**Background**

We build bench machines that dispense, press and inspect small parts, and buy their axes by yearly tender. Each machine needs a compact stepper-driven stage that carries a tool or workpiece along one straight line and returns to a home position. We need 2,000 stages a year.

**Goals**

- Stroke 80 mm, speed 30 mm/s.
- Thrust 505 N rated and 525 N peak, both ways, at the tool face.
- Payload 505 N, resting on the level stage within 20 mm of the carriage's middle.
- One full motor step moves the load by 0.006 mm at most. Position along the travel is within 0.05 mm either way.
- Life: 5,000 hours of motion at 30 mm/s with 100 N of thrust, plus 1 km in all at rated thrust.
- Price aim: 190 euros a stage.

**Constraints**

- Size without free cables: 220 mm long, 60 mm wide, 65 mm high. Mass with cables: 1 kg.
- The machine plate has eight M3 threads: two rows 32 mm apart, four in each at 40 mm pitch. The screws go in from above.
- Tools are held by four M3 screws on 32 x 25 mm, the 32 along the travel.
- The motor's mounting face follows NEMA 17: 42 mm frame, four M3 on a 31 mm square, 22 mm pilot.
- Our drivers give 24 V and 1.5 A a phase. Winding heat at full current is 8.1 W. The home signal is an NPN output.
- The stage works level, indoors, dry and clean, inside the machine's guard. It need not hold its load without current.
- The supplier may share parts and tooling with its own 42 mm stepper motors, which it makes in larger numbers.

The designer's answer:

**Thrust and step settle the screw**

The brief asks for 525 N from a 42 mm motor, and for a full step of at most 0.006 mm. A 1.8 degree stepper makes 200 steps a turn, so a 1 mm lead gives 0.005 mm. A 2 mm lead gives 0.010 and is out. At 1 mm, 30 mm/s means 1,800 rpm.

A plain 8 x 1 screw is the cheap choice. With friction of 0.15 its efficiency is about 21%, so peak thrust takes 525 x 0.001 / (2π x 0.21) = 0.40 N m. I estimate that a motor 34 long holds 0.26 N m, so that fails. A ball screw at 90% needs 0.093 N m. I take an 8 x 1 ball screw with a flanged nut. The price is that a load can push it back when the current is off, which the brief allows.

At 1,800 rpm on 24 V I expect about 0.11 N m to be left. That is only 18% above the need, so it goes on the test list.

**Fitting it into 220 mm**

With the motor folded beside the screw, two 42 mm widths make 84, against 60 allowed. In line with a coupling, some 25 mm is added to the length below and gives 223, also too much. So the screw is the motor's own shaft. The length is then 10 for the end plate, 139 between the uprights, 15 for the motor bracket and 34 for the motor: 198.

The 139 is made up of a 50 mm carriage, the nut's flange of 4, its screw heads of 3, and 82 of free travel. That is the stroke with 1 to spare at each end.

For the guide, two 8 mm rods would hang between the uprights. Even clamped at both ends, each sags 252 x 139³ / (192 x 206,000 x 201) = 0.09 mm under half the payload, so the tool would dip as it crosses. A size 15 miniature rail lies on the base and is carried along its length. Its single block takes 505 x 0.020 = 10.1 N m from an off-centre payload. Thrust at the tool face, 11 above the screw, adds 525 x 0.011 = 5.8 N m.

**A motor that takes the thrust**

A normal stepper's deep-groove bearings would take about 260 N along the shaft. I use two 706A angular contact bearings, 6 x 17 x 6, face to face with the rotor between them. Each should take about 720 N. A brass ring in an M17 x 0.75 thread in the front cap presses on the front outer ring with about 50 N and is then locked. A wave washer would be simpler, but reversing thrust would shift the screw by the washer's travel.

Thrust toward the motor runs through the rear cap into four M3 tie screws, then through four M3 motor screws into the bracket: 525 / 4 = 131 N each. Both sets thread into the front cap from opposite sides, with 1 mm between their tips.

The air gap is 0.06, so both caps centre on the stator's honed bore with the spigot turned together with the bearing seat. The stator has 32 sheets of 0.5 mm electrical steel and eight coils of 36 turns. Four coils in series make 1.8 ohm, and 2 x 1.5² x 1.8 = 8.1 W. The rotor has two cores of 50 teeth on either side of a magnet ring. One core is turned over on its key, which puts its teeth half a pitch off the other's.

Each sheet pack can end half a sheet long or short. Three packs add up to 0.75, so the rotor has 1 mm free in front, the preload ring can follow, and the screw's far bearing must slide.

**Three seats in line**

The frame could be milled from one block, but 164 x 42 x 56 is 1.04 kg of aluminium, about four fifths of it chips. A base of 8 mm bar with two bolted uprights starts from about 0.27 kg. The price aim decides for the bolted frame. It also decides against frame dies: 2,000 stages a year would have to pay for them, and every seat would still need machining. The motor's caps, sheets and mouldings do get dies, because our other 42 mm steppers share them. The parts are 6061: a steel base alone would add about 270 g and take the stage to 1.15 kg.

Bolting costs alignment. Two 2.5 mm dowels set each upright, and each bore is machined 27 over its foot within 0.015. I estimate 0.04 between the seats and 0.11 at worst. Over the 163 between the far bearing and the front motor bearing, the screw's 7.3 root gives no more than 20 N/mm, so the worst offset costs the bare screw about 2 N there. The nut has 0.3 of play in the carriage and centres itself on the screw before its flange is tightened. With the carriage at the far end, though, only about 50 of screw is left to bend, so the nut's side load there has to be worked out before release.

The bracket carries the thrust 27 above its foot: 14.2 N m. Its two M4 screws, 7.2 from the foot's chamfered edge, need 2.0 kN together. Tightened to 3 N m they give about 7.4 kN.

**Home signal and cables**

A bought fork light barrier is sunk in a pocket of the bracket, and a bent steel flag on the carriage enters it at home. Motor and sensor both stand on the frame, so no cable moves. The motor's four cores are soldered to a small board on the winding former. A moulded cover squeezes a rubber bush on the jacket.

**Putting it together**

The rotor is built up on the screw, then the caps and stator close around it. The bracket goes on before the carriage, because the nut's 27 flange cannot pass the 22 bore. A sleeve keeps the balls in while the nut is run on. The far bearing and end plate follow.

On the base, a gauge laid on the dowels sets the rail parallel within 0.02. The drive is lowered onto dowels and block. The foot screws go in from below, the carriage screws from above, and the flange screws are tightened last. For service the drive lifts off the same way, but the stage must first leave the machine, since the foot screws are underneath.

**Against the brief**

- Stroke: met, 82 between stops.
- Speed and thrust: to be tested; 0.093 N m needed, about 0.11 expected. If it falls short, there are 22 mm and 120 g left for a longer stack.
- Payload: to be tested with the peak thrust on top, 15.9 N m on the block.
- Full step: met, 0.005 mm. Position within 0.05: to be tested with the C7 screw.
- Life: to be tested for the nut, missed by the guide. I estimate 6 km for the nut at 505 N, so 6 x 5.05³ = 770 km at 100 N. The 540 km asked uses 70% of that, and the 1 km at rated thrust another 17%. With the payload 20 off along the travel, usual MGN15C ratings (4.6 kN, static 5.6 kN and 21.6 N m) give the guide 505 + 5,600 x 11.2 / 21.6 = 3.4 kN and 50 x (4.6 / 3.4)³ = 120 km. It needs a longer block, and the frame more length, both out of the 22 mm and 120 g above.
- Size: met, 198.1 x 51 x 56.1 over outlet cover, label and dust disc, against 220 x 60 x 65.
- Mass: met, 880 g of 1 kg.
- Plate, tool and motor interfaces: met. The carriage slides aside to free all eight base screws.
- Supply, winding heat and home signal: met, 24 V, 1.5 A a phase, 8.1 W, NPN.
- Price: not costed. The bolted frame, the shared motor tooling and the bought guide and screw serve it, but I must still add it up against the 190 euros.

Weak spots still open: stalled against an upright, the motor can push 2π x 0.9 x 0.26 / 0.001 = 1.47 kN, twice what a thrust bearing should take, so the host needs soft limits and must home at low current. The bracket and motor stand 10 above the tool face, so a tool plate may overhang the carriage by no more than 7 at that end. The buyer must still be asked about both. Screw and rail are open and rely on the machine's guard.

design.py (build123d, millimetres) builds the pieces and their assembly, and ends with product, the parts list, where each made piece names the folder of its shop programs. Its other words: bodies: what moves as one, the first standing still; joins: how the copies of a body hold; joints: a tree, each at 0 in the pose drawn; couples: gears, screws, belts and cables; cables: drawn only; order: each copy with the way it comes from, and how far; show: about six seconds of the product at work; in_place: wound, tied or threaded where it sits; carries: the load of its use; yearly: how many are made in a year; spec: the ratings, loads, sizes and flows of such a product; drives: what moves each axis; tools: tool points with their payload; unit: two parts of one bought reducer or screw; tolerances: datums, sizes and fits that matter, by piece. Part 1 of 2:

FILE: design.py
"""Single-axis stage: a NEMA 17 stepper whose shaft is an 8 x 1 ball screw, over a size 15 rail guide; stroke 80."""
from math import cos, pi, radians, sin

from build123d import *


# Fasteners
PITCH = {2: 0.4, 2.5: 0.45, 3: 0.5, 4: 0.7, 6: 1}
CLEAR = {2: 2.4, 2.5: 2.7, 3: 3.4, 4: 4.5}
CAP_HEAD = {3: (5.5, 2.5), 4: (7, 3)}  # ISO 4762: diameter, key
PAN_HEAD = {2: (4, 1.6), 2.5: (5, 2.1), 3: (5.6, 2.4)}  # ISO 7045: diameter, height
EDGE, LEAD_IN, BLEND = 0.3, 0.5, 0.8

# Frame
WIDTH, BASE_T, SPAN, END_T, BRACKET_T = 42, 8, 139, 10, 15
AXIS_Z, STROKE, OVERTRAVEL = 35, 80, 1
BRACKET_X = END_T + SPAN
BASE_L = BRACKET_X + BRACKET_T
FOOT = AXIS_Z - BASE_T
MOUNT_ROWS, MOUNT_CB, MOUNT_CB_DEPTH = 32, 6.5, 3.5
FOOT_SCREWS, FOOT_CB, FOOT_CB_DEPTH, FOOT_THREAD, FOOT_DRILL = 23, 8, 4.4, 7.5, 8.7
DOWEL_D, DOWEL_L, DOWEL_SPAN = 2.5, 10, 36  # ISO 2338 m6: two set each upright on the base
DOWEL_GRIP, DOWEL_PLAY, DOWEL_DRILL, DOWEL_ROOM = 0.02, 0.02, 2.3, 1  # tight in the base, sliding in the uprights
CORNER_R, SHOULDER, CROWN_R, NECK_R = 4, 20.5, 10, 6
NOTCH_RELIEF = 3
NOTCH_PLAY, NOTCH_ROOF = 0.3, 0.2  # the uprights stand clear of the rail
NIPPLE_D, NIPPLE_H = 4.5, 13.2
NIPPLE_DEPTH = 5
END_BORE = 13
END_FLOAT = 1.2  # the end bearing slides in its seat, wherever the motor's packs set the screw, and takes no thrust
MOTOR_CB = 6.5
MOTOR_CB_DEPTH = 2.6  # leaves 1 between the tips of motor screw and tie screw
POCKET_L, POCKET_W, POCKET_DEPTH, POCKET_R = 8.5, 14, 5, 2  # takes the sensor's fork
SIDE_THREAD, SIDE_DRILL = 4.8, 6

# Size 15 miniature guide (MGN15C): rail 15 x 10, assembled height 16, M3 on 20 x 25
RAIL_W, RAIL_H, RAIL_PITCH, RAIL_HOLES = 15, 10, 40, 4
RAIL_SHORT = 2  # the rail ends inside the bracket, clear of the motor's face
RAIL_L = BASE_L - RAIL_SHORT
RAIL_HOLE, RAIL_CB, RAIL_CB_DEPTH = 3.5, 6, 4.5
WIRE_GROOVE_W, WIRE_GROOVE_DEPTH = 0.8, 1.5  # clears the wire that keeps the balls in the block
BLOCK_L, BLOCK_W, BLOCK_H, BLOCK_GAP = 25, 32, 16, 0.5
BLOCK_HOLES, BLOCK_THREAD = (20, 25), 4
BLOCK_LEDGE, BLOCK_STEP, SKIRT_TOP, SKIRT_LOW, SKIRT_T = 11, 0.3, 8.5, 4.5, 1
RETURN_L, RETURN_TOP, WIPER_T, WIPER_R = 8, 15, 0.5, 1
WIPER_SCREWS, WIPER_SCREW_Z, WIPER_SCREW_D, WIPER_HEAD, WIPER_HEAD_H = 18, 12.5, 1.6, 3.6, 0.6
GUIDE_BALL, GUIDE_BALLS, RACE_Y, RACE_Z = 2.38, 26, 7.7, 7.5
RACE_D, RETURN_R, RETURN_BORE = 2.42, 2.4, 2.6

# Carriage
CARRIAGE_X, CARRIAGE_L, CARRIAGE_W = 107.5, 50, 33
CARRIAGE_H = 2 * (FOOT - BLOCK_H)
CARRIAGE_CB, CARRIAGE_BORE = 6, 18
LOAD_HOLES, SPARE_PCD = (32, 25), 23  # the free end is tapped for the larger nut of other leads
LOAD_THREAD, LOAD_DRILL, SPARE_THREAD, SPARE_DRILL = 7, 8.2, 5, 6.2
CARRIAGE_CB_DEPTH, FLAG_THREAD, FLAG_DRILL = 5.2, 4.8, 6
NUT_SEAT_L, NUT_FLOAT = 13, 0.3  # the nut's body has room to centre itself on the screw
NUT_X = CARRIAGE_X + CARRIAGE_L / 2

# Ball screw 8 x 1 with a flanged nut of size 0801
SCREW_D, LEAD, GROOVE_R, GROOVE_D = 8, 1, 4.07, 0.84
SCREW_TURNS = 146  # runs out inside the bracket
SCREW_CHAMFER = 0.4  # to below the root, where the balls leave the nut's transfer sleeve
TIP_L, CLIP_GROOVE, CLIP_D, CLIP_T, CLIP_PLAY = 8, 4, 9, 0.7, 0.1  # DIN 6799 size 4
NUT_D, NUT_L, NUT_BORE = 14, 16, 8.3
NUT_SEAT_D = NUT_D + NUT_FLOAT
FLANGE_D, FLANGE_T, FLANGE_FLATS, FLANGE_PCD, FLANGE_ANGLE = 27, 4, 18, 21, 30
NUT_BALL, NUT_BALLS, CIRCUITS, CIRCUIT_FIRST, CIRCUIT_TURNS = 0.8, 30, 3, -8, 3
CROSS_ANGLE, CROSS_LIFT, DEFLECTOR_L, DEFLECTOR_W = 70, 0.4, 6.6, 2.4

# Motor, NEMA 17: 42 square, M3 on a 31 square, pilot 22 x 2
MOTOR_W, MOTOR_HOLES, PILOT_D, PILOT_H = 42, 31, 22, 2
FRONT_L, REAR_L, CAP_CORNER, CAP_R, CAP_DRAFT = 8.5, 9.5, 4.3, 1, 1
VOLTS, PHASE_AMPS, PHASE_OHMS = 24, 1.5, 1.8
SHEET_T, STATOR_SHEETS, STATOR_D, STATOR_FACET = 0.5, 32, 50, 0.7
TIE_CB, TIE_CB_DEPTH, TIE_CB_DRAFT = 5.8, 2.4, 0.15
TIE_L, TIE_THREAD = 27, 8
STACK_L = STATOR_SHEETS * SHEET_T
STACK_X = BASE_L + FRONT_L
STACK_END = STACK_X + STACK_L
MOTOR_END = STACK_END + REAR_L
FIT, CLOSE_FIT = 0.01, 0.02  # play of the pilot; of spigots, rotor cores and keys, and the ball nut's undersize
FRONT_DEPTH, REAR_DEPTH, CAP_ROOM, CAP_ROOM_R, CORE_DRAFT = 5.7, 7, 18.8, 1.5, 3
HUB_D, SPIGOT_H, REAR_BORE, WINDOW_W, WINDOW_DEPTH = 26, 1, 14, 9, 6
STATOR_BORE, POLES, POLE_TEETH, POLE_W, SHOE_BACK, YOKE = 25, 8, 6, 3.6, 14.1, 18.5
SLOT_MOUTH, TOOTH_GAP, TOOTH_DEPTH, TIE_HOLE = 1.4, 0.9, 0.6, 3.2
AIR_GAP, ROTOR_TEETH, CORE_SHEETS = 0.06, 50, 11  # between the honed stator and the ground rotor
INTERLOCK_D, INTERLOCK_H, INTERLOCK_GRIP = 1.5, 0.25, 0.02  # half-sheared pegs that lock the sheets into packs
STATOR_LOCK_R, STATOR_LOCK_ANGLE, ROTOR_LOCK_R, ROTOR_LOCKS = 21.7, 12, 8, 4
KEY_W, KEY_L, KEYWAY_DEPTH, KEY_NOTCH = 2, 5, 1.2, 1  # DIN 6885 for a shaft of 6
MAGNET_D, MAGNET_T, SPACER_D, SPACER_T, SLIP_BORE = 22, 1.5, 9, 1, 6.1
REAR_GAP = 0.5  # rotor to rear hub; twice this is left in front, where the packs' lengths add up
FORMER_WALL, FORMER_PLAY, FORMER_H, FORMER_MOUTH, LINER_L, FORMER_DRAFT = 1, 0.1, 4, 2, 7.8, 0.5
GATE_POCKET_W, GATE_SINK = 3, 0.5  # keeps the gate's vestige off the cap's wall
POST_R, POST_W, PEG_D, PEG_H = 17.5, 2, 1.4, 1.4
COIL_T, COIL_EDGE, COIL_TURNS, COIL_WIRE = 2.6, 0.4, 36, 0.315  # six layers of six turns
RING_PITCH, RING_L, RING_BORE, RING_RECESS, RING_RECESS_DEPTH = 0.75, 5, 9, 14, 0.5
RING_PINS, RING_PIN_D, RING_PIN_DEPTH = 12.5, 1.5, 2.5
RING_TRAVEL = 1.2  # the front bearing's seat runs on so far, and the ring takes up the packs' lengths in it
LOCK_D, LOCK_AF, LOCK_H, TAIL_L, TAIL_THREAD = 6, 10, 3, 3.2, 5  # ISO 4035 M6; the tail ends clear of the dust disc
MOTOR_BEARING = dict(bore=6, outside=17, width=6, split=9.9)  # 706A, a pair face to face: each may take 720 N along the axis
END_BEARING = dict(bore=6, outside=15, width=5, split=8.9)  # 696
ROTOR_D, ROTOR_BORE = STATOR_BORE - 2 * AIR_GAP, MOTOR_BEARING["bore"] + CLOSE_FIT
CORE_L = CORE_SHEETS * SHEET_T
MAGNET_X = STACK_END - SPIGOT_H - REAR_GAP - CORE_L - MAGNET_T
FRONT_BEARING_X = MAGNET_X - CORE_L - SPACER_T - MOTOR_BEARING["width"]
REAR_BEARING_X = MAGNET_X + MAGNET_T + CORE_L + SPACER_T
LOCK_X = REAR_BEARING_X + MOTOR_BEARING["width"]
RING_X = FRONT_BEARING_X - RING_L
RING_D = MOTOR_BEARING["outside"]
FRONT_SEAT_Z = FRONT_BEARING_X - BASE_L - RING_TRAVEL
REAR_SEAT_Z = MOTOR_END - LOCK_X
SCREW_L = LOCK_X + TAIL_L - END_T
LINED = FORMER_PLAY + FORMER_WALL

# Junction board
BOARD_T, BOARD_BORE, BOARD_RIM, BOARD_W, TONGUE_W, TONGUE_END = 1, 27.4, 18.3, 20, 6.6, 27.5
LEAD_PITCH, LEAD_HOLE, FEED_SPOT, FEED_HOLE, PEG_HOLE = (2.4, 3.8), 1, (-15.6, -1), 0.8, 1.6
COIL_PADS = [(-16.3, -3.4), (-18.1, -1), (-18.1, 1), (-16.3, 3.4)]

# Outlet cover, about its screws
COVER_X, COVER_SCREWS, COVER_W, COVER_H, COVER_DRAFT = 191, 16.6, 23.4, 9, 1
COVER_FRONT, COVER_BACK, COVER_HEEL, COVER_TOP_W = 7.5, 4.3, 6.4, 11.6
LEDGE_H, LEDGE_W, NOSE_L, NOSE_R, NOSE_AT = 4.3, 19, 2.5, 6.2, 2.7
WELL_L, WELL_W, WELL_FLOOR = 6.6, 5, 3.5
ROOM_FRONT, ROOM_BACK, ROOM_W, ROOM_H, COVER_THREAD = 5.7, 3.5, 7.8, 7.5, 5
BUSH_D, BUSH_SQUEEZE, COLLAR_T = 8, 0.8, 1
ARCH_R = (BUSH_D - BUSH_SQUEEZE) / 2
CORING_AT, CORING_L, CORING_W = 5.3, 4.6, 1.8
MOTOR_CABLE, SENSOR_CABLE = 6, 2.7
CORE_D, SIGNAL_D, WIRE_D, STRIPPED = 1.4, 0.8, 0.35, 30

# Home sensor and flag
SENSOR_L, SENSOR_W, SENSOR_T, SENSOR_SCREWS, SENSOR_SCREW_AT = 12, 13.4, 4, 8, 9
FORK_L, FORK_T, FORK_SLOT, FORK_CHAMFER, BEAM_AT, BEAM_L, BEAM_W, CABLE_SEAT = 8, 4.2, 6, 1, 5, 1.8, 0.8, 2
FLAG_AT, FLAG_L, FLAG_W, FLAG_T, FLAG_BEND = 8.6, 21.6, 6, 1, 0.5
FLAG_SLOT_AT, FLAG_SLOT_L, FLAG_DROP, FLAG_SCREWS = 8.2, 13.4, 3, (15, 21)
PADDLE_L, PADDLE_W, PADDLE_END = 4, 3.5, 27
FLAG_RELIEF = 0.5  # frees the corner between the two bends
LABEL_X, LABEL_L, LABEL_W, DISC_D, FILM_T = 188, 11.5, 21, 20.5, 0.1


def polar(r, angle):
    return r * cos(radians(angle)), r * sin(radians(angle))


def corners(x, y):
    return [(a * x / 2, b * y / 2) for a, b in ((-1, -1), (1, -1), (1, 1), (-1, 1))]


BASE_HOLES_X = [BASE_L / 2 + (k - (RAIL_HOLES - 1) / 2) * RAIL_PITCH for k in range(RAIL_HOLES)]
MOUNT_SPOTS = [(x, s * MOUNT_ROWS / 2) for s in (-1, 1) for x in BASE_HOLES_X[::-s]]
FOOT_SPOTS, DOWEL_SPOTS = ([(x, s * span / 2) for x in (END_T / 2, BASE_L - BRACKET_T / 2) for s in (-1, 1)] for span in (FOOT_SCREWS, DOWEL_SPAN))
BASE_DOWEL = dict(d=DOWEL_D - DOWEL_GRIP, depth=DOWEL_L / 2, mouth=EDGE)
FOOT_DOWEL = dict(d=DOWEL_D + DOWEL_PLAY, depth=DOWEL_L / 2 + DOWEL_ROOM, mouth=LEAD_IN)
CABLE_Y = -MOTOR_W / 2 - ARCH_R
LEAD_PADS = [(CABLE_Y - x, y) for x, y in corners(*LEAD_PITCH)]
MOTOR_SPOTS = corners(MOTOR_HOLES, MOTOR_HOLES)
FLANGE_SPOTS, SPARE_SPOTS = (corners(*polar(pcd, FLANGE_ANGLE)) for pcd in (FLANGE_PCD, SPARE_PCD))
PEG_ANGLES = (180 - 180 / POLES, 180 + 180 / POLES)
PEG_SPOTS = [polar(POST_R, a) for a in PEG_ANGLES]
STATOR_LOCK_SPOTS = [spot for s in (-1, 1) for spot in corners(*polar(2 * STATOR_LOCK_R, 45 + s * STATOR_LOCK_ANGLE))]
ROTOR_LOCK_SPOTS = [polar(ROTOR_LOCK_R, (k + 0.5) * 360 / ROTOR_LOCKS) for k in range(ROTOR_LOCKS)]


def tapped_hole(d, thread, drill):
    """A blind tapped hole below z = 0."""
    with BuildPart(mode=Mode.PRIVATE) as hole:
        with BuildSketch(Plane.XZ):
            core = (d - PITCH[d]) / 2
            Polygon((0, 0), (0, -drill), (core, -drill), (core, -thread), (d / 2, -thread), (d / 2, 0), align=None)
        revolve(axis=Axis.Z)
    return hole.part


def dowel_hole(d, depth, mouth):
    """A blind reamed hole below z = 0, with a chamfered mouth."""
    with BuildPart(mode=Mode.PRIVATE) as hole:
        with BuildSketch(Plane.XZ):
            core, floor = DOWEL_DRILL / 2, -depth - DOWEL_ROOM
            Polygon((0, 0), (0, floor), (core, floor), (core, -depth), (d / 2, -depth), (d / 2, -mouth), (d / 2 + mouth, 0), align=None)
        revolve(axis=Axis.Z)
    return hole.part


def rims(part, axis=Axis.Z):
    """The outlines of a piece's two end faces."""
    faces = part.faces().filter_by(axis).sort_by(axis)
    return faces[0].outer_wire().edges() + faces[-1].outer_wire().edges()


def circles(part, d):
    return part.edges().filter_by(GeomType.CIRCLE).filter_by(lambda e: abs(e.radius - d / 2) < 1e-4)


def octagon(apothem):
    with BuildSketch(mode=Mode.PRIVATE) as shape:
        RegularPolygon(apothem, POLES, major_radius=False, rotation=180 / POLES)
    return shape.sketch


# ---------------------------------------------------------------- frame and carriage

def make_base():
    pin_hole = dowel_hole(**BASE_DOWEL)
    with BuildPart() as base:
        Box(BASE_L, WIDTH, BASE_T, align=(Align.MIN, Align.CENTER, Align.MIN))
        chamfer(rims(base), EDGE)
        with Locations(Plane.XY.offset(BASE_T)):
            with Locations(MOUNT_SPOTS):
                CounterBoreHole(CLEAR[3] / 2, MOUNT_CB / 2, MOUNT_CB_DEPTH)
            with Locations([(x, 0) for x in BASE_HOLES_X]):
                Hole(3 / 2)
            with Locations(DOWEL_SPOTS):
                add(pin_hole, mode=Mode.SUBTRACT)
        with Locations(Rot(180, 0, 0)), Locations(FOOT_SPOTS):
            CounterBoreHole(CLEAR[4] / 2, FOOT_CB / 2, FOOT_CB_DEPTH)
    return base.part


def rail_notch():
    """Straddles the rail; drilled corners clear the rail's edges."""
    with BuildSketch(mode=Mode.PRIVATE) as notch:
        with Locations((0, -FOOT)):
            Rectangle(RAIL_W + NOTCH_PLAY, 2 * (RAIL_H + NOTCH_ROOF))
        with Locations([(s * RAIL_W / 2, RAIL_H - FOOT) for s in (-1, 1)]):
            Circle(NOTCH_RELIEF / 2)
        with Locations([(s * (RAIL_W + NOTCH_PLAY) / 2, -FOOT) for s in (-1, 1)]):
            RegularPolygon(LEAD_IN, 4)
    return notch.sketch


def end_plate_outline():
    with BuildSketch(mode=Mode.PRIVATE) as outline:
        with Locations((0, -FOOT)):
            Rectangle(WIDTH, SHOULDER, align=(Align.CENTER, Align.MIN))
            Rectangle(2 * CROWN_R, FOOT, align=(Align.CENTER, Align.MIN))
        Circle(CROWN_R)
        fillet(outline.vertices().group_by(Axis.Y)[1].sort_by(Axis.X)[1:3], NECK_R)
        fillet(outline.vertices().group_by(Axis.Y)[1].sort_by(Axis.X)[::3], CORNER_R)
    return outline.sketch


def bracket_outline():
    with BuildSketch(mode=Mode.PRIVATE) as outline:
        with Locations((0, -FOOT)):
            Rectangle(WIDTH, FOOT + MOTOR_W / 2, align=(Align.CENTER, Align.MIN))
        fillet(outline.vertices().group_by(Axis.Y)[-1], CORNER_R)
    return outline.sketch


def make_end_plate():
    foot_hole, pin_hole, seat = tapped_hole(4, FOOT_THREAD, FOOT_DRILL), dowel_hole(**FOOT_DOWEL), END_BEARING["outside"]
    with BuildPart() as plate:
        extrude(end_plate_outline(), END_T)
        chamfer(rims(plate), EDGE)
        extrude(rail_notch(), END_T, mode=Mode.SUBTRACT)
        with Locations((0, 0, END_T)):
            CounterBoreHole(END_BORE / 2, seat / 2, END_BEARING["width"] + END_FLOAT)
        chamfer([circles(plate, END_BORE).sort_by(Axis.Z)[0], circles(plate, seat).sort_by(Axis.Z)[-1]], EDGE)
        with Locations((0, NIPPLE_H - FOOT, END_T)):  # room for a block with a grease nipple
            Hole(NIPPLE_D / 2, NIPPLE_DEPTH)
        with Locations(Plane.XZ.offset(FOOT)), Locations((0, END_T / 2)):
            with GridLocations(FOOT_SCREWS, 0, 2, 1):
                add(foot_hole, mode=Mode.SUBTRACT)
            with GridLocations(DOWEL_SPAN, 0, 2, 1):
                add(pin_hole, mode=Mode.SUBTRACT)
    return plate.part


def make_motor_bracket():
    foot_hole, pin_hole, sensor_hole = tapped_hole(4, FOOT_THREAD, FOOT_DRILL), dowel_hole(**FOOT_DOWEL), tapped_hole(2.5, SIDE_THREAD, SIDE_DRILL)
    with BuildPart() as bracket:
        extrude(bracket_outline(), BRACKET_T)
        chamfer(rims(bracket), EDGE)
        extrude(rail_notch(), BRACKET_T, mode=Mode.SUBTRACT)
        Hole(PILOT_D / 2)  # NEMA 17 pilot and hole square
        chamfer(circles(bracket, PILOT_D), LEAD_IN)
        with Locations(Rot(180, 0, 0)), Locations(MOTOR_SPOTS):
            CounterBoreHole(CLEAR[3] / 2, MOTOR_CB / 2, MOTOR_CB_DEPTH)
        with BuildSketch(), Locations((-WIDTH / 2, 0)):
            RectangleRounded(2 * POCKET_L, POCKET_W, POCKET_R)
        extrude(amount=POCKET_DEPTH, mode=Mode.SUBTRACT)
        with Locations(Plane.XZ.offset(FOOT)), Locations((0, BRACKET_T / 2)):
            with GridLocations(FOOT_SCREWS, 0, 2, 1):
                add(foot_hole, mode=Mode.SUBTRACT)
            with GridLocations(DOWEL_SPAN, 0, 2, 1):
                add(pin_hole, mode=Mode.SUBTRACT)
        with Locations(Plane.ZY.offset(WIDTH / 2)), Locations([(SENSOR_SCREW_AT, s * SENSOR_SCREWS / 2) for s in (-1, 1)]):
            add(sensor_hole, mode=Mode.SUBTRACT)
    return bracket.part


def make_carriage():
    load_hole, spare_hole = tapped_hole(3, LOAD_THREAD, LOAD_DRILL), tapped_hole(3, SPARE_THREAD, SPARE_DRILL)
    flag_hole = tapped_hole(2, FLAG_THREAD, FLAG_DRILL)
    nut_end, free_end = (Plane((s * CARRIAGE_L / 2, 0, 0), (0, 1, 0), (s, 0, 0)) for s in (1, -1))
    with BuildPart() as carriage:
        Box(CARRIAGE_L, CARRIAGE_W, CARRIAGE_H)
        chamfer(rims(carriage), EDGE)
        with Locations(free_end):
            CounterBoreHole(NUT_SEAT_D / 2, CARRIAGE_BORE / 2, CARRIAGE_L - NUT_SEAT_L)
        chamfer([circles(carriage, CARRIAGE_BORE).sort_by(Axis.X)[0], circles(carriage, NUT_SEAT_D).sort_by(Axis.X)[-1]], LEAD_IN)
        with Locations(Plane.XY.offset(CARRIAGE_H / 2)):
            with Locations(corners(*BLOCK_HOLES)):
                CounterBoreHole(CLEAR[3] / 2, CARRIAGE_CB / 2, CARRIAGE_CB_DEPTH)
            with Locations(corners(*LOAD_HOLES)):
                add(load_hole, mode=Mode.SUBTRACT)
        with Locations(nut_end), Locations(FLANGE_SPOTS):
            add(load_hole, mode=Mode.SUBTRACT)
        with Locations(free_end), Locations(SPARE_SPOTS):
            add(spare_hole, mode=Mode.SUBTRACT)
        with Locations(Plane.XZ.offset(CARRIAGE_W / 2)), Locations([(x, -FLAG_DROP) for x in FLAG_SCREWS]):
            add(flag_hole, mode=Mode.SUBTRACT)
    return carriage.part


def make_flag():
    """A slotted strip, a wall bent in that stays clear of the nut's flange, and a level paddle bent forward from the wall."""
    outer, top, wall_x, inside = FLAG_BEND + FLAG_T, FLAG_W / 2, FLAG_L - FLAG_T, FLAG_T - PADDLE_W
    with BuildPart() as flag:
        with BuildSketch(Plane.XZ) as strip:
            Polygon((0, 0), (wall_x, 0), (wall_x, inside), (FLAG_L, inside), (FLAG_L, FLAG_T), (0, FLAG_T), align=None)
            fillet(strip.vertices().sort_by_distance((wall_x, 0))[0], FLAG_BEND)
            fillet(strip.vertices().sort_by_distance((FLAG_L, FLAG_T))[0], outer)
        extrude(amount=top, both=True)
        fillet(flag.edges().filter_by(Axis.Z).group_by(Axis.X)[0], FLAG_T)
        with BuildSketch():
            with Locations((FLAG_L - outer - FLAG_RELIEF, top - outer - FLAG_RELIEF)):
                Rectangle(FLAG_W, FLAG_W, align=Align.MIN)
            with Locations((FLAG_SLOT_AT, 0)):
                SlotOverall(FLAG_SLOT_L, CLEAR[2])
        extrude(amount=PADDLE_W, both=True, mode=Mode.SUBTRACT)
        with BuildSketch(Plane.XY.offset(inside)) as neck:
            Polygon((wall_x, 0), (FLAG_L, 0), (FLAG_L, top - FLAG_T), (PADDLE_END, top - FLAG_T), (PADDLE_END, top), (wall_x, top), align=None)
            fillet(neck.vertices().sort_by_distance((FLAG_L, top - FLAG_T))[0], FLAG_BEND)
            fillet(neck.vertices().sort_by_distance((wall_x, top))[0], outer)
        extrude(amount=PADDLE_W - outer - FLAG_RELIEF)
        with Locations((PADDLE_END, top, FLAG_T)):
            Box(PADDLE_L, FLAG_T, PADDLE_W, align=Align.MAX)
    return flag.part


def make_sensor():
    with BuildPart() as sensor:
        Box(SENSOR_T, SENSOR_W, SENSOR_L, align=(Align.MAX, Align.CENTER, Align.MIN))
        with BuildSketch() as fork:
            Rectangle(FORK_L, SENSOR_W, align=(Align.MIN, Align.CENTER))
            chamfer(fork.vertices().group_by(Axis.X)[-1], FORK_CHAMFER)
            with Locations((FORK_L, 0)):
                Rectangle(2 * FORK_SLOT, FORK_SLOT, mode=Mode.SUBTRACT)
        extrude(amount=FORK_T)
        with Locations((BEAM_AT, 0, FORK_T / 2)):  # windows of the beam
            Box(BEAM_L, FORK_SLOT + 2 * EDGE, BEAM_W, mode=Mode.SUBTRACT)
        with Locations(Plane.ZY), Locations([(SENSOR_SCREW_AT, s * SENSOR_SCREWS / 2) for s in (-1, 1)]):
            Hole(CLEAR[2.5] / 2)
        with Locations((-SENSOR_T / 2, 0, SENSOR_L)):
            Hole(SENSOR_CABLE / 2, CABLE_SEAT)
    return sensor.part


# ---------------------------------------------------------------- guide

def races(d, y=RACE_Y):
    with BuildSketch(Plane.YZ, mode=Mode.PRIVATE) as pair, Locations((y, RACE_Z), (-y, RACE_Z)):
        Circle(d / 2)
    return pair.sketch


def saddle(width, low, top, gap):
    """A section that straddles the rail."""
    with BuildSketch(Plane.YZ, mode=Mode.PRIVATE) as section:
        with Locations((0, low)):
            Rectangle(width, top - low, align=(Align.CENTER, Align.MIN))
        chamfer(section.vertices(), EDGE)
        Rectangle(RAIL_W + 2 * gap, 2 * (RAIL_H + gap), mode=Mode.SUBTRACT)
    return section.sketch


def make_rail():
    with BuildPart() as rail:
        Box(RAIL_L, RAIL_W, RAIL_H, align=(Align.MIN, Align.CENTER, Align.MIN))
        chamfer(rail.edges(), EDGE)
        extrude(races(RACE_D), RAIL_L, mode=Mode.SUBTRACT)
        with BuildSketch(Plane.YZ), Locations([(s * RAIL_W / 2, RACE_Z) for s in (-1, 1)]):
            Rectangle(2 * WIRE_GROOVE_DEPTH, WIRE_GROOVE_W)
        extrude(amount=RAIL_L, mode=Mode.SUBTRACT)
        with Locations([(x, 0, RAIL_H) for x in BASE_HOLES_X]):
            CounterBoreHole(RAIL_HOLE / 2, RAIL_CB / 2, RAIL_CB_DEPTH)
        chamfer(circles(rail, RAIL_CB).group_by(Axis.Z)[-1], EDGE)
    return rail.part


def make_guide_block():
    with BuildPart() as block:
        extrude(saddle(BLOCK_W, BLOCK_LEDGE, BLOCK_H, BLOCK_GAP), BLOCK_L / 2, both=True)
        extrude(saddle(BLOCK_W - 2 * BLOCK_STEP, SKIRT_TOP, RETURN_TOP, BLOCK_GAP), BLOCK_L / 2, both=True)
        extrude(saddle(BLOCK_W - 2 * (BLOCK_STEP + SKIRT_T), SKIRT_LOW + SKIRT_T, RETURN_TOP, BLOCK_GAP), BLOCK_L / 2, both=True)
        extrude(races(RACE_D), BLOCK_L, both=True, mode=Mode.SUBTRACT)
        extrude(races(RETURN_BORE, RACE_Y + 2 * RETURN_R), BLOCK_L, both=True, mode=Mode.SUBTRACT)
        with Locations(Plane.XY.offset(BLOCK_H)), Locations(corners(*BLOCK_HOLES)):
            Hole(3 / 2, BLOCK_THREAD)
    return block.part


def make_return_cap():
    with BuildPart() as cap:
        extrude(saddle(BLOCK_W - BLOCK_STEP, SKIRT_LOW, RETURN_TOP, BLOCK_GAP), RETURN_L)
        with Locations([(0, s * (RACE_Y + RETURN_R), RACE_Z) for s in (-1, 1)]):
            Torus(RETURN_R, RETURN_BORE / 2, rotation=(0, 0, 180), mode=Mode.SUBTRACT)
        with Locations(Plane.YZ), Locations([(s * WIPER_SCREWS / 2, WIPER_SCREW_Z) for s in (-1, 1)]):
            Hole(WIPER_SCREW_D / 2)
    return cap.part


def make_side_seal():
    with BuildPart() as seal:
        with BuildSketch(Plane.YZ):
            out, inner, flank = (BLOCK_W - BLOCK_STEP) / 2, RAIL_W / 2 + BLOCK_GAP, BLOCK_W / 2 - BLOCK_STEP - SKIRT_T
            floor = SKIRT_LOW + SKIRT_T
            Polygon((inner, SKIRT_LOW), (out - EDGE, SKIRT_LOW), (out, SKIRT_LOW + EDGE), (out, SKIRT_TOP), (flank, SKIRT_TOP),
                    (flank, floor), (inner, floor), align=None)
        extrude(amount=BLOCK_L / 2, both=True)
    return seal.part


def make_wiper():
    with BuildPart() as wiper:
        extrude(saddle(BLOCK_W - 2, SKIRT_LOW + EDGE, RETURN_TOP, 0.05), WIPER_T)
        extrude(races(RACE_D - 0.1), WIPER_T)
        with BuildSketch(Plane.YZ), Locations((0, SKIRT_LOW + EDGE)):
            RectangleRounded(BLOCK_W - 2, RETURN_TOP - SKIRT_LOW - EDGE, WIPER_R, align=(Align.CENTER, Align.MIN))
        extrude(amount=WIPER_T, mode=Mode.INTERSECT)
        with Locations(Plane.YZ), Locations([(s * WIPER_SCREWS / 2, WIPER_SCREW_Z) for s in (-1, 1)]):
            Hole(WIPER_SCREW_D / 2)
    return wiper.part


def make_wiper_screw():
    return make_pan_screw(WIPER_SCREW_D, RETURN_L, (WIPER_HEAD, WIPER_HEAD_H))


def make_guide_balls():
    """One circuit: the loaded row, a turn, the return row and a turn."""
    half, spots = BLOCK_L + pi * RETURN_R, []
    for k in range(GUIDE_BALLS // 2):
        run = 2 * half * k / GUIDE_BALLS
        turn = max(run - BLOCK_L, 0) / RETURN_R
        x, y = min(run, BLOCK_L) - BLOCK_L / 2 + RETURN_R * sin(turn), -RETURN_R * cos(turn)
        spots += [(x, y), (-x, -y)]
    with BuildPart() as balls, Locations(spots):
        Sphere(GUIDE_BALL / 2)
    return balls.part


# ---------------------------------------------------------------- ball screw

def groove_turn():
    """One right-handed turn of the ball track."""
    with BuildPart(mode=Mode.PRIVATE) as turn:
        with BuildLine():
            Helix(LEAD, LEAD, GROOVE_R)
        with BuildSketch(Plane.XZ), Locations((GROOVE_R, 0)):
            Circle(GROOVE_D / 2)  # the two arcs of the gothic arch as one
        sweep(is_frenet=True)
    return turn.part


def make_ball_screw():
    turn = groove_turn()
    tip, crest, journal, shoulder = END_BEARING["bore"] / 2, SCREW_D / 2, MOTOR_BEARING["bore"] / 2, FRONT_BEARING_X - END_T
    with BuildPart() as screw:
        with BuildSketch(Plane.XZ):
            Polygon((0, -TIP_L), (tip - LEAD_IN, -TIP_L), (tip, LEAD_IN - TIP_L), (tip, CLIP_PLAY), (crest - SCREW_CHAMFER, CLIP_PLAY),
                    (crest, CLIP_PLAY + SCREW_CHAMFER), (crest, shoulder), (journal, shoulder), (journal, SCREW_L - LEAD_IN),
                    (journal - LEAD_IN, SCREW_L), (0, SCREW_L), align=None)
            with Locations((CLIP_GROOVE / 2, -END_BEARING["width"] - CLIP_PLAY)):
                Rectangle(tip, CLIP_T + 0.05, align=(Align.MIN, Align.MAX), mode=Mode.SUBTRACT)
        revolve(axis=Axis.Z)
        with BuildSketch(Plane.YZ.offset(journal - KEYWAY_DEPTH)), Locations((0, MAGNET_X + MAGNET_T / 2 - END_T)):  # one keyway for both cores
            SlotOverall(2 * CORE_L + MAGNET_T, KEY_W, rotation=90)
        extrude(amount=KEY_W, mode=Mode.SUBTRACT)
        with Locations([(0, 0, k * LEAD) for k in range(-1, SCREW_TURNS)]):
            add(turn, mode=Mode.SUBTRACT)
    return screw.part


def circuit_places():
    return [Pos(0, 0, CIRCUIT_FIRST + k * (CIRCUIT_TURNS + 1 / CIRCUITS) * LEAD) * Rot(0, 0, k * 360 / CIRCUITS) for k in range(CIRCUITS)]


def ball_track(angle):
    """A ball's centre, from -180 to 180 degrees; about 0 the deflector lifts it back over the crest."""
    share = min(max(angle / CROSS_ANGLE + 0.5, 0), 1)
    return *polar(GROOVE_R + CROSS_LIFT * sin(pi * share), angle), LEAD * (angle / 360 + (1 + cos(pi * share)) / 2)


def deflector_outline():
    with BuildSketch(Plane.YZ, mode=Mode.PRIVATE) as outline, Locations((0, LEAD / 2)):
        RectangleRounded(DEFLECTOR_L, DEFLECTOR_W, BLEND)
    return outline.sketch


def make_ball_nut():
    turn = groove_turn()
    with BuildPart() as nut:
        with BuildSketch():
            Circle(FLANGE_D / 2)
            Rectangle(FLANGE_D + 1, FLANGE_FLATS, mode=Mode.INTERSECT)
        extrude(amount=FLANGE_T)
        with BuildSketch():
            Circle((NUT_D - CLOSE_FIT) / 2)
        extrude(amount=FLANGE_T - NUT_L)
        chamfer(rims(nut), EDGE)
        Hole(NUT_BORE / 2)
        with Locations(FLANGE_SPOTS):
            Hole(CLEAR[3] / 2)
        with Locations([(0, 0, CIRCUIT_FIRST + k * LEAD) for k in range(-2, CIRCUITS * CIRCUIT_TURNS + 1)]):
            add(turn, mode=Mode.SUBTRACT)
        for place in circuit_places():
            extrude(place * deflector_outline(), NUT_D, mode=Mode.SUBTRACT)
    return nut.part


def make_deflector():
    with BuildPart() as deflector:
        extrude(deflector_outline(), NUT_D)
        Cylinder(NUT_D / 2 - EDGE, NUT_L, rotation=(0, 0, 180), mode=Mode.INTERSECT)
        Cylinder(NUT_BORE / 2, NUT_L, rotation=(0, 0, 180), mode=Mode.SUBTRACT)
        with BuildLine() as track:
            Spline([ball_track(angle) for angle in range(-60, 61, 12)])
        with BuildSketch(Plane(track.line @ 0, z_dir=track.line % 0)):
            Circle(GROOVE_D / 2 + 0.03)
        sweep(mode=Mode.SUBTRACT)
    return deflector.part


def make_nut_balls():
    with BuildPart() as balls, Locations([ball_track(360 * k / NUT_BALLS - 180) for k in range(NUT_BALLS)]):
        Sphere(NUT_BALL / 2)
    return balls.part


# ---------------------------------------------------------------- motor

def cap_shell(length, depth):
    """A cap's cup, closed at z = 0: room for the coil ends, and a hub whose spigot enters the stator's bore."""
    with BuildPart(mode=Mode.PRIVATE) as shell:
        with BuildSketch(Plane.XY.offset(length)) as outline:
            Rectangle(MOTOR_W, MOTOR_W)
            chamfer(outline.vertices(), CAP_CORNER)
            fillet(outline.vertices(), CAP_R)
        extrude(amount=-length, taper=CAP_DRAFT)
        chamfer(shell.edges().group_by(Axis.Z)[0], LEAD_IN)
        with BuildSketch(Plane.XY.offset(length)) as room:
            add(octagon(CAP_ROOM))
            fillet(room.vertices(), CAP_ROOM_R)
        extrude(amount=-depth, taper=CORE_DRAFT, mode=Mode.SUBTRACT)
        with BuildSketch(Plane.XZ):
            spigot, root = (STATOR_BORE - CLOSE_FIT) / 2, HUB_D / 2 + depth * sin(radians(CORE_DRAFT))
            Polygon((0, length - depth), (root, length - depth), (HUB_D / 2, length), (spigot, length), (spigot, length + SPIGOT_H - EDGE),
                    (spigot - EDGE, length + SPIGOT_H), (0, length + SPIGOT_H), align=None)
        revolve(axis=Axis.Z)
        fillet(shell.edges().filter_by_position(Axis.Z, length - depth - 0.01, length - depth + 0.01), BLEND)
    return shell.part


def make_front_cap():
    shell = cap_shell(FRONT_L, FRONT_DEPTH)
    seat, top = MOTOR_BEARING["outside"] / 2, FRONT_L + SPIGOT_H
    with BuildPart() as cap:
        add(shell)
        with BuildSketch():
            Circle((PILOT_D - FIT) / 2)
        extrude(amount=-PILOT_H)
        chamfer(cap.edges().group_by(Axis.Z)[0], EDGE)
        with BuildSketch(Plane.XZ):  # the preload ring's thread runs out in the bearing seat
            Polygon((0, -PILOT_H), (seat, -PILOT_H), (seat, top - EDGE), (seat + EDGE, top), (0, top), align=None)
        revolve(axis=Axis.Z, mode=Mode.SUBTRACT)
        with Locations(MOTOR_SPOTS):
            Hole(3 / 2)
    return cap.part


def cable_window():
    """The notch in the rear cap's wall that the board's tongue passes."""
    with BuildPart(mode=Mode.PRIVATE) as window:
        with BuildSketch(Plane.XY.offset(REAR_L + SPIGOT_H)), Locations((-CAP_ROOM - 1, 0)):
            Rectangle(6, WINDOW_W)
        extrude(amount=-WINDOW_DEPTH - SPIGOT_H, taper=CORE_DRAFT)
    return window.part


def make_rear_cap():
    shell, window = cap_shell(REAR_L, REAR_DEPTH), cable_window()
    seat, top = MOTOR_BEARING["outside"] / 2, REAR_L + SPIGOT_H
    with BuildPart() as cap:
        add(shell)
        with BuildSketch(Plane.XZ):
            Polygon((0, 0), (REAR_BORE / 2, 0), (REAR_BORE / 2, REAR_SEAT_Z), (seat, REAR_SEAT_Z), (seat, top - EDGE), (seat + EDGE, top),
                    (0, top), align=None)
        revolve(axis=Axis.Z, mode=Mode.SUBTRACT)
        with Locations(MOTOR_SPOTS):
            Hole(CLEAR[3] / 2)
            Cone(TIE_CB / 2 + TIE_CB_DRAFT, TIE_CB / 2, TIE_CB_DEPTH, align=(Align.CENTER, Align.CENTER, Align.MIN), mode=Mode.SUBTRACT)
        add(window, mode=Mode.SUBTRACT)
        with Locations(Plane.ZY.offset(MOTOR_W / 2)), Locations([(MOTOR_END - COVER_X, s * COVER_SCREWS / 2) for s in (-1, 1)]):
            Hole(2 / 2, COVER_THREAD)
    return cap.part


def winding_slots(lining, mouth=0):
    """The eight slots between the poles, inside a lining of that thickness."""
    with BuildSketch(mode=Mode.PRIVATE) as slots:
        add(octagon(YOKE - lining))
        add(octagon(SHOE_BACK + lining), mode=Mode.SUBTRACT)
        with PolarLocations(YOKE, POLES):
            Rectangle(YOKE, POLE_W + 2 * lining, mode=Mode.SUBTRACT)
        if mouth:
            with PolarLocations(SHOE_BACK, POLES, 180 / POLES):
                Rectangle(6, mouth)
    return slots.sketch


def toothed_bore(stock=0):
    """The stator's bore, with the gaps between its teeth and the mouths of its slots."""
    step = 360 / ROTOR_TEETH
    with BuildSketch(mode=Mode.PRIVATE) as bore:
        Circle(STATOR_BORE / 2 - stock)
        with PolarLocations(0, POLES), PolarLocations(STATOR_BORE / 2, POLE_TEETH - 1, step * (1 - POLE_TEETH / 2), step * (POLE_TEETH - 1)):
            Rectangle(2 * TOOTH_DEPTH, TOOTH_GAP)
        with PolarLocations(SHOE_BACK, POLES, 180 / POLES):
            Rectangle(5, SLOT_MOUTH)
    return bore.sketch


def stator_outline():
    with BuildSketch(mode=Mode.PRIVATE) as outline:
        Rectangle(MOTOR_W, MOTOR_W)
        Circle(STATOR_D / 2, mode=Mode.INTERSECT)
        chamfer(outline.vertices(), STATOR_FACET)
        add([toothed_bore(), winding_slots(0)], mode=Mode.SUBTRACT)
        with Locations(MOTOR_SPOTS):
            Circle(TIE_HOLE / 2, mode=Mode.SUBTRACT)
    return outline.sketch


def rotor_outline(stock=0):
    """The teeth stand a quarter of a pitch off the key's notch, so a core that is turned over stands half a pitch off the other."""
    with BuildSketch(mode=Mode.PRIVATE) as outline:
        Circle(ROTOR_D / 2 + stock)
        with PolarLocations(ROTOR_D / 2, ROTOR_TEETH, 360 / ROTOR_TEETH / 4):
            Rectangle(2 * TOOTH_DEPTH, TOOTH_GAP, mode=Mode.SUBTRACT)
        Circle(ROTOR_BORE / 2 - stock, mode=Mode.SUBTRACT)
        Rectangle(ROTOR_BORE / 2 + KEY_NOTCH, KEY_W + CLOSE_FIT, align=(Align.MIN, Align.CENTER), mode=Mode.SUBTRACT)
    return outline.sketch


def lamination(outline, spots, last=False):
    """A sheet whose pegs are pressed into the pits of the next; the last of a pack is pierced there instead, and leaves a flat face."""
    with BuildPart() as sheet:
        extrude(outline, SHEET_T)
        with BuildSketch(), Locations(spots):
            Circle((INTERLOCK_D - INTERLOCK_GRIP) / 2)
        extrude(amount=SHEET_T if last else INTERLOCK_H, mode=Mode.SUBTRACT)
        if not last:
            with BuildSketch(Plane.XY.offset(SHEET_T)), Locations(spots):
                Circle(INTERLOCK_D / 2)
            extrude(amount=INTERLOCK_H)
    return sheet.part


def make_stator_sheet():
    return lamination(stator_outline(), STATOR_LOCK_SPOTS)


def make_stator_end_sheet():
    return lamination(stator_outline(), STATOR_LOCK_SPOTS, last=True)


def make_rotor_sheet():
    return lamination(rotor_outline(), ROTOR_LOCK_SPOTS)


def make_rotor_end_sheet():
    return lamination(rotor_outline(), ROTOR_LOCK_SPOTS, last=True)


def make_coil_former():
    """Lies on the stack's face at z = 0: liners reach into the slots, a rim and eight lips keep the coil ends."""
    windows = winding_slots(LINED, FORMER_MOUTH)
    with BuildPart() as former:
        with BuildSketch() as floor:
            add(octagon(YOKE - FORMER_PLAY))
            add(octagon(SHOE_BACK + FORMER_PLAY), mode=Mode.SUBTRACT)
            add(windows, mode=Mode.SUBTRACT)
            with Locations((YOKE - FORMER_PLAY, 0)):  # the gate's pocket
                Rectangle(2 * GATE_SINK, GATE_POCKET_W, mode=Mode.SUBTRACT)
        extrude(amount=FORMER_WALL)
        with BuildSketch():
            add(winding_slots(FORMER_PLAY))
            add(windows, mode=Mode.SUBTRACT)
        extrude(amount=-LINER_L, taper=FORMER_DRAFT)
        with BuildSketch(Plane.XY.offset(FORMER_WALL)):
            add(floor.sketch)
            add(octagon(YOKE - LINED) - octagon(SHOE_BACK + LINED), mode=Mode.SUBTRACT)
            with Locations((YOKE - LINED, 0)):  # the rim is open over the pocket
                Rectangle(2 * FORMER_WALL, GATE_POCKET_W, mode=Mode.SUBTRACT)
        extrude(amount=FORMER_H - FORMER_WALL, taper=FORMER_DRAFT)
        with BuildSketch():  # posts and pegs for the board
            for angle in PEG_ANGLES:
                SlotCenterPoint(polar(POST_R + 0.6, angle), polar(POST_R, angle), POST_W)
        extrude(amount=FORMER_H, taper=FORMER_DRAFT)
        with BuildSketch(Plane.XY.offset(FORMER_H)), Locations(PEG_SPOTS):
            Circle(PEG_D / 2)
        extrude(amount=PEG_H)
        chamfer(former.edges().group_by(Axis.Z)[-1], EDGE)
    return former.part


def make_coil():
    """Wound about z, which points out along the pole."""
    length, width = STACK_L + 2 * FORMER_WALL, POLE_W + 2 * LINED
    with BuildPart() as coil:
        with BuildSketch():
            RectangleRounded(length + 2 * COIL_T, width + 2 * COIL_T, COIL_T)
        extrude(amount=YOKE - SHOE_BACK - 2 * LINED)
        fillet(rims(coil), COIL_EDGE)
        Box(length, width, YOKE, mode=Mode.SUBTRACT)
    return coil.part


def board_outline():
    with BuildSketch(mode=Mode.PRIVATE) as outline:
        add(octagon(BOARD_RIM))
        Rectangle(TONGUE_END, BOARD_W, align=(Align.MAX, Align.CENTER), mode=Mode.INTERSECT)
        Rectangle(TONGUE_END, TONGUE_W, align=(Align.MAX, Align.CENTER))
        Circle(BOARD_BORE / 2, mode=Mode.SUBTRACT)
        fillet(outline.vertices(), BLEND)
    return outline.sketch


def make_junction_board():
    with BuildPart() as board:
        extrude(board_outline(), BOARD_T)
        for spots, d in ((PEG_SPOTS, PEG_HOLE), (LEAD_PADS, LEAD_HOLE), ([FEED_SPOT], FEED_HOLE)):
            with Locations(spots):
                Hole(d / 2)
    return board.part


def cover_skin():
    """The outlet cover's outside."""
    nose, half = COVER_FRONT + NOSE_L, COVER_W / 2
    with BuildPart(mode=Mode.PRIVATE) as cover:
        with BuildSketch(Plane.YZ), Locations((0, NOSE_AT)):  # round nose over the cable
            Circle(NOSE_R)
            Rectangle(2 * NOSE_R, NOSE_AT, align=(Align.CENTER, Align.MAX))
        extrude(amount=-nose - 1)
        with BuildSketch():
            Rectangle(2 * nose, COVER_W)
        extrude(amount=COVER_H, taper=COVER_DRAFT, mode=Mode.INTERSECT)
        fillet(cover.faces().sort_by(Axis.X)[0].edges().filter_by_position(Axis.Z, 1, COVER_H), BLEND)
        with BuildSketch():
            Polygon((-COVER_FRONT, -half), (COVER_BACK, -half), (COVER_HEEL, -COVER_TOP_W / 2), (COVER_HEEL, COVER_TOP_W / 2),
                    (COVER_BACK, half), (-COVER_FRONT, half), align=None)
        extrude(amount=COVER_H, taper=COVER_DRAFT)
        with BuildSketch(Plane.YZ):  # ledges and sloping shoulders
            Polygon((LEDGE_W / 2, LEDGE_H), (half, LEDGE_H), (half, COVER_H), (COVER_TOP_W / 2, COVER_H), align=None)
            mirror(about=Plane.YZ)
        extrude(amount=nose, both=True, mode=Mode.SUBTRACT)
        with BuildSketch(Plane.XZ):
            Polygon((COVER_HEEL, LEDGE_H), (COVER_HEEL, COVER_H), (COVER_BACK, COVER_H), align=None)
        extrude(amount=half, both=True, mode=Mode.SUBTRACT)
        with BuildSketch(Plane.XY.offset(COVER_H)), GridLocations(0, COVER_SCREWS, 1, 2):
            SlotOverall(WELL_L, WELL_W)
        extrude(amount=WELL_FLOOR - COVER_H, taper=COVER_DRAFT, mode=Mode.SUBTRACT)
    return cover.part


def make_outlet_cover():
    skin = cover_skin()
    with BuildPart() as cover:
        add(skin)
        with GridLocations(0, COVER_SCREWS, 1, 2):
            Hole(CLEAR[2] / 2)
        with BuildSketch(), Locations(((ROOM_BACK - ROOM_FRONT) / 2, 0)):
            RectangleRounded(ROOM_FRONT + ROOM_BACK, ROOM_W, 0.3)
        extrude(amount=ROOM_H, taper=COVER_DRAFT, mode=Mode.SUBTRACT)
        with BuildSketch(), Locations((-CORING_AT, 0)), GridLocations(0, COVER_SCREWS, 1, 2):  # cores out the shoulders
            SlotOverall(CORING_L, CORING_W, rotation=90)
        extrude(amount=WELL_FLOOR, taper=COVER_DRAFT, mode=Mode.SUBTRACT)
        with BuildSketch(Plane.YZ), Locations((0, ARCH_R)):  # an arch that squeezes the strain relief on the jacket
            Circle(ARCH_R)
            Polygon((-ARCH_R, 0), (-ARCH_R - 0.1, -ARCH_R), (ARCH_R + 0.1, -ARCH_R), (ARCH_R, 0), align=None)
        extrude(amount=-COVER_FRONT - NOSE_L, mode=Mode.SUBTRACT)
    return cover.part


def make_strain_relief():
    """A bush on the cable's jacket, drawn at its free size; its square collar catches behind the cover's arch."""
    with BuildPart() as bush:
        Box(BUSH_D, BUSH_D, COLLAR_T, align=(Align.CENTER, Align.CENTER, Align.MIN))
        Cylinder(BUSH_D / 2, COVER_FRONT + NOSE_L - ROOM_FRONT, align=(Align.CENTER, Align.CENTER, Align.MAX))
        Hole(MOTOR_CABLE / 2)
    return bush.part


def make_preload_ring():
    with BuildPart() as ring:
        Cylinder(RING_D / 2, RING_L, align=(Align.CENTER, Align.CENTER, Align.MIN))
        chamfer(rims(ring), LEAD_IN)
        with Locations((0, 0, RING_L)):
            CounterBoreHole(RING_BORE / 2, RING_RECESS / 2, RING_RECESS_DEPTH)
        with Locations(Rot(180, 0, 0)), GridLocations(RING_PINS, 0, 2, 1):  # for a pin spanner
            Hole(RING_PIN_D / 2, RING_PIN_DEPTH)
    return ring.part


def plain_ring(outside, bore, length):
    with BuildPart() as ring:
        with BuildSketch():
            Circle(outside / 2)
            Circle(bore / 2, mode=Mode.SUBTRACT)
        extrude(amount=length)
    return ring.part


def make_rotor_spacer():
    return plain_ring(SPACER_D, SLIP_BORE, SPACER_T)


def make_magnet():
    return plain_ring(MAGNET_D, SLIP_BORE, MAGNET_T)


def make_label():
    with BuildPart() as label:
        with BuildSketch():
            Ellipse(LABEL_L / 2, LABEL_W / 2)
        extrude(amount=FILM_T)
    return label.part


def make_dust_disc():
    with BuildPart() as disc:
        Cylinder(DISC_D / 2, FILM_T, align=(Align.CENTER, Align.CENTER, Align.MIN))
    return disc.part


# ---------------------------------------------------------------- standard parts

def make_inner_ring(bore, outside, width, split):
    return plain_ring(split, bore, width)


def make_outer_ring(bore, outside, width, split):
    with BuildPart() as ring:
        Cylinder(outside / 2, width, align=(Align.CENTER, Align.CENTER, Align.MIN))
        chamfer(rims(ring), EDGE)
        with Locations(Pos(0, 0, width), Rot(180, 0, 0)):  # sunken shields or cage
            CounterBoreHole(split / 2 + 0.05, outside / 2 - 1.3, EDGE)
    return ring.part


def make_rotor_key():
    """Lies along z, on its keyway's floor at x = 0."""
    with BuildPart() as key:
        with BuildSketch(Plane.YZ):
            SlotOverall(KEY_L, KEY_W, rotation=90)
        extrude(amount=KEY_W)
    return key.part


def make_dowel():
    with BuildPart() as dowel:
        Cylinder(DOWEL_D / 2, DOWEL_L, align=(Align.CENTER, Align.CENTER, Align.MIN))
        chamfer(rims(dowel), DOWEL_D / 10)
    return dowel.part


def make_lock_nut():
    with BuildPart() as nut:
        with BuildSketch():
            RegularPolygon(LOCK_AF / 2, 6, major_radius=False)
        extrude(amount=LOCK_H)
        Hole(LOCK_D / 2)
    return nut.part

def make_e_clip():
    with BuildPart() as clip:
        with BuildSketch():
            Circle(CLIP_D / 2)
            Circle(CLIP_GROOVE / 2, mode=Mode.SUBTRACT)
            Polygon((0, -1.4), (CLIP_D / 2, -2.5), (CLIP_D / 2, 2.5), (0, 1.4), align=None, mode=Mode.SUBTRACT)
            with Locations(polar(CLIP_GROOVE / 2, 120), polar(CLIP_GROOVE / 2, -120)):
                Circle(1.2, mode=Mode.SUBTRACT)
        extrude(amount=CLIP_T)
    return clip.part


def make_cap_screw(d, length):
    head, key = CAP_HEAD[d]
    with BuildPart() as screw:
        Cylinder(head / 2, d, align=(Align.CENTER, Align.CENTER, Align.MIN))
        Cylinder(d / 2, length, align=(Align.CENTER, Align.CENTER, Align.MAX))
        chamfer(rims(screw), d / 10)
        with BuildSketch(Plane.XY.offset(d)):
            RegularPolygon(key / 2, 6, major_radius=False)
        extrude(amount=-0.55 * d, mode=Mode.SUBTRACT)
    return screw.part


def make_pan_screw(d, length, head=None):
    across, high = head or PAN_HEAD[d]
    with BuildPart() as screw:
        Cylinder(across / 2, high, align=(Align.CENTER, Align.CENTER, Align.MIN))
        fillet(screw.edges().sort_by(Axis.Z)[-1], 0.55 * high)
        Cylinder(d / 2, length, align=(Align.CENTER, Align.CENTER, Align.MAX))
        chamfer(screw.edges().sort_by(Axis.Z)[0], d / 8)
        with BuildSketch(Plane.XZ, Plane.YZ):  # cross recess
            Polygon((-0.1 * across, 0.3 * high), (0.1 * across, 0.3 * high), (0.27 * across, high), (-0.27 * across, high), align=None)
        extrude(amount=d / 8, both=True, mode=Mode.SUBTRACT)
    return screw.part


# ---------------------------------------------------------------- assembly

def on_axis(x, turn=0):
    """On the screw's axis, with the piece's z toward the motor and its y up."""
    return Location(Plane((x, 0, AXIS_Z), (0, 1, 0), (1, 0, 0))) * Rot(0, 0, turn)


def on_side(x, y, z):
    """On the cable side, with the piece's z outward and its y up."""
    return Location((x, y, z), (90, 0, 0))


FLIP = Rot(180, 0, 0)
BLOCK_ENDS = [Location((CARRIAGE_X, 0, BASE_T), (0, 0, turn)) for turn in (0, 180)]
SCREW_TURN = -360 * (NUT_X - END_T) / LEAD % 360
FLAG_Z, BOARD_X = AXIS_Z - FLAG_DROP, STACK_END + FORMER_H

if __name__ == "__main__":
    stator_sheet, rotor_sheet, former, coil, spacer = make_stator_sheet(), make_rotor_sheet(), make_coil_former(), make_coil(), make_rotor_spacer()
    return_cap, side_seal, wiper, wiper_screw = make_return_cap(), make_side_seal(), make_wiper(), make_wiper_screw()
    guide_balls, deflector, nut_balls = make_guide_balls(), make_deflector(), make_nut_balls()
    motor_inner, motor_outer = make_inner_ring(**MOTOR_BEARING), make_outer_ring(**MOTOR_BEARING)
    rail_screw, foot_screw, carriage_screw, flange_screw = make_cap_screw(3, 12), make_cap_screw(4, 10), make_cap_screw(3, 20), make_cap_screw(3, 10)
    motor_screw, tie_screw, sensor_screw = make_pan_screw(3, 16), make_pan_screw(3, TIE_L), make_pan_screw(2.5, 8)
    flag_screw, cover_screw = make_pan_screw(2, 5), make_pan_screw(2, 6)
    rotor_end_sheet, key, dowel = make_rotor_end_sheet(), make_rotor_key(), make_dowel()
    cores = [on_axis(MAGNET_X, SCREW_TURN) * FLIP, on_axis(MAGNET_X + MAGNET_T, SCREW_TURN)]
    assembly = Compound(children=[
        Location() * make_base(),  # Base-1
        on_axis(0) * make_end_plate(),  # End plate-1
        on_axis(BRACKET_X) * make_motor_bracket(),  # Motor bracket-1
        *[Pos(x, y, FOOT_CB_DEPTH) * FLIP * foot_screw for x, y in FOOT_SPOTS],  # Foot screw
        *[Pos(x, y, BASE_T - BASE_DOWEL["depth"]) * dowel for x, y in DOWEL_SPOTS],  # Dowel
        Location((0, 0, BASE_T)) * make_rail(),  # Rail-1
        *[Pos(x, 0, BASE_T + RAIL_H - RAIL_CB_DEPTH) * rail_screw for x in BASE_HOLES_X],  # Rail screw
        BLOCK_ENDS[0] * make_guide_block(),  # Guide block-1
        *[end * Pos(BLOCK_L / 2, 0, 0) * return_cap for end in BLOCK_ENDS],  # Return cap
        *[end * side_seal for end in BLOCK_ENDS],  # Side seal
        *[end * Pos(BLOCK_L / 2 + RETURN_L, 0, 0) * wiper for end in BLOCK_ENDS],  # Wiper
        *[end * Location((BLOCK_L / 2 + RETURN_L + WIPER_T, s * WIPER_SCREWS / 2, WIPER_SCREW_Z), (0, 90, 0)) * wiper_screw
          for end in BLOCK_ENDS for s in (-1, 1)],  # Wiper screw
        *[end * Pos(0, RACE_Y + RETURN_R, RACE_Z) * guide_balls for end in BLOCK_ENDS],  # Guide balls
        Location((CARRIAGE_X, 0, AXIS_Z)) * make_carriage(),  # Carriage-1
        *[Pos(CARRIAGE_X + x, y, AXIS_Z + CARRIAGE_H / 2 - CARRIAGE_CB_DEPTH) * carriage_screw for x, y in corners(*BLOCK_HOLES)],  # Carriage screw
        on_side(CARRIAGE_X + FLAG_AT, -CARRIAGE_W / 2, FLAG_Z) * make_flag(),  # Flag-1
        *[on_side(CARRIAGE_X + x, -CARRIAGE_W / 2 - FLAG_T, FLAG_Z) * flag_screw for x in FLAG_SCREWS],  # Flag screw
        on_axis(BRACKET_X) * Pos(-WIDTH / 2, 0, 0) * make_sensor(),  # Sensor-1
        *[on_side(BRACKET_X + SENSOR_SCREW_AT, -WIDTH / 2 - SENSOR_T, AXIS_Z + s * SENSOR_SCREWS / 2) * sensor_screw for s in (-1, 1)],  # Sensor screw
        on_axis(END_T, SCREW_TURN) * make_ball_screw(),  # Ball screw-1
        on_axis(NUT_X) * make_ball_nut(),  # Ball nut-1
        *[on_axis(NUT_X) * place * deflector for place in circuit_places()],  # Deflector
        *[on_axis(NUT_X) * place * nut_balls for place in circuit_places()],  # Nut balls
        *[on_axis(NUT_X + FLANGE_T) * Pos(spot) * flange_screw for spot in FLANGE_SPOTS],  # Flange screw
        on_axis(END_T - END_BEARING["width"]) * make_inner_ring(**END_BEARING),  # End bearing inner-1
        on_axis(END_T - END_BEARING["width"]) * make_outer_ring(**END_BEARING),  # End bearing outer-1
        on_axis(END_T - END_BEARING["width"] - CLIP_PLAY - CLIP_T, -90) * make_e_clip(),  # E clip-1
        on_axis(BASE_L) * make_front_cap(),  # Front cap-1
        *[on_axis(STACK_X + k * SHEET_T) * stator_sheet for k in range(STATOR_SHEETS - 1)],  # Stator sheet
        on_axis(STACK_END - SHEET_T) * make_stator_end_sheet(),  # Stator end sheet-1
        on_axis(STACK_X) * FLIP * former,  # Coil former-1
        on_axis(STACK_END) * former,  # Coil former-2
        *[on_axis(STACK_X + STACK_L / 2, 180 + k * 360 / POLES) * Location((SHOE_BACK + LINED, 0, 0), (0, 90, 0)) * coil for k in range(POLES)],  # Coil
        on_axis(BOARD_X) * make_junction_board(),  # Junction board-1
        on_axis(MOTOR_END) * FLIP * make_rear_cap(),  # Rear cap-1
        *[on_axis(MOTOR_END - TIE_CB_DEPTH) * Pos(spot) * tie_screw for spot in MOTOR_SPOTS],  # Tie screw
        *[on_axis(BRACKET_X + MOTOR_CB_DEPTH) * Pos(spot) * FLIP * motor_screw for spot in MOTOR_SPOTS],  # Motor screw
        *[core * Pos(0, 0, k * SHEET_T) * rotor_sheet for core in cores for k in range(CORE_SHEETS - 1)],  # Rotor sheet
        *[core * Pos(0, 0, CORE_L - SHEET_T) * rotor_end_sheet for core in cores],  # Rotor end sheet
        *[core * Pos(MOTOR_BEARING["bore"] / 2 - KEYWAY_DEPTH, 0, CORE_L / 2) * key for core in cores],  # Rotor key
        on_axis(MAGNET_X) * make_magnet(),  # Magnet-1
        *[on_axis(x - SPACER_T) * spacer for x in (MAGNET_X - CORE_L, REAR_BEARING_X)],  # Rotor spacer
        *[on_axis(x) * motor_inner for x in (FRONT_BEARING_X, REAR_BEARING_X)],  # Rotor bearing inner
        *[on_axis(x) * motor_outer for x in (FRONT_BEARING_X, REAR_BEARING_X)],  # Rotor bearing outer
        on_axis(LOCK_X) * make_lock_nut(),  # Lock nut-1
        on_axis(RING_X) * make_preload_ring(),  # Preload ring-1
        on_side(COVER_X, -MOTOR_W / 2, AXIS_Z) * make_outlet_cover(),  # Outlet cover-1
        *[on_side(COVER_X, -MOTOR_W / 2 - WELL_FLOOR, AXIS_Z + s * COVER_SCREWS / 2) * cover_screw for s in (-1, 1)],  # Cover screw
        on_axis(COVER_X - ROOM_FRONT) * Pos(CABLE_Y, 0, 0) * make_strain_relief(),  # Strain relief-1
        Location((LABEL_X, 0, AXIS_Z + MOTOR_W / 2)) * make_label(),  # Label-1
        on_axis(MOTOR_END) * make_dust_disc(),  # Dust disc-1
    ])


def copies(name, count):
    return [f"{name}-{k + 1}" for k in range(count)]


def put(names, way, travel, **more):
    return {"put": [names] if isinstance(names, str) else names, "from": way, "travel": travel, **more}


def pack(name, sheets, way):
    """The die presses each sheet onto the last as it blanks it, and the pack leaves it as one."""
    return {"group": name, "steps": [put(sheet, way, 5) for sheet in sheets]}


def thread(male, d, start, end, pitch=None):
    return {"male": male, "d": d, "pitch": pitch or PITCH[d], "from": list(start), "to": list(end)}


def cable(d, finish, points, start=None, end=None):
    """A fixed cable that runs smoothly through its points."""
    spots = [Vector(point) for point in points]
    legs = [(b - a).normalized() for a, b in zip(spots, spots[1:])]
    ways = [Vector(start or legs[0]), *[a + b for a, b in zip(legs, legs[1:])], Vector(end or legs[-1])]
    return {"d": d, "finish": finish, "through": [["frame", list(spot), list(way.normalized())] for spot, way in zip(spots, ways)]}


def flying_leads(end, d, finishes):
    """The cores at a cable's free end, for the host's terminals."""
    x, y, z = end
    return [cable(d, finish, [(x + u, y - d, z + v), (x + 6 * u + 3 * v, y + STRIPPED, d / 2)], (0, 1, 0), (0, 1, 0))
            for finish, (u, v) in zip(finishes, corners(d, d))]
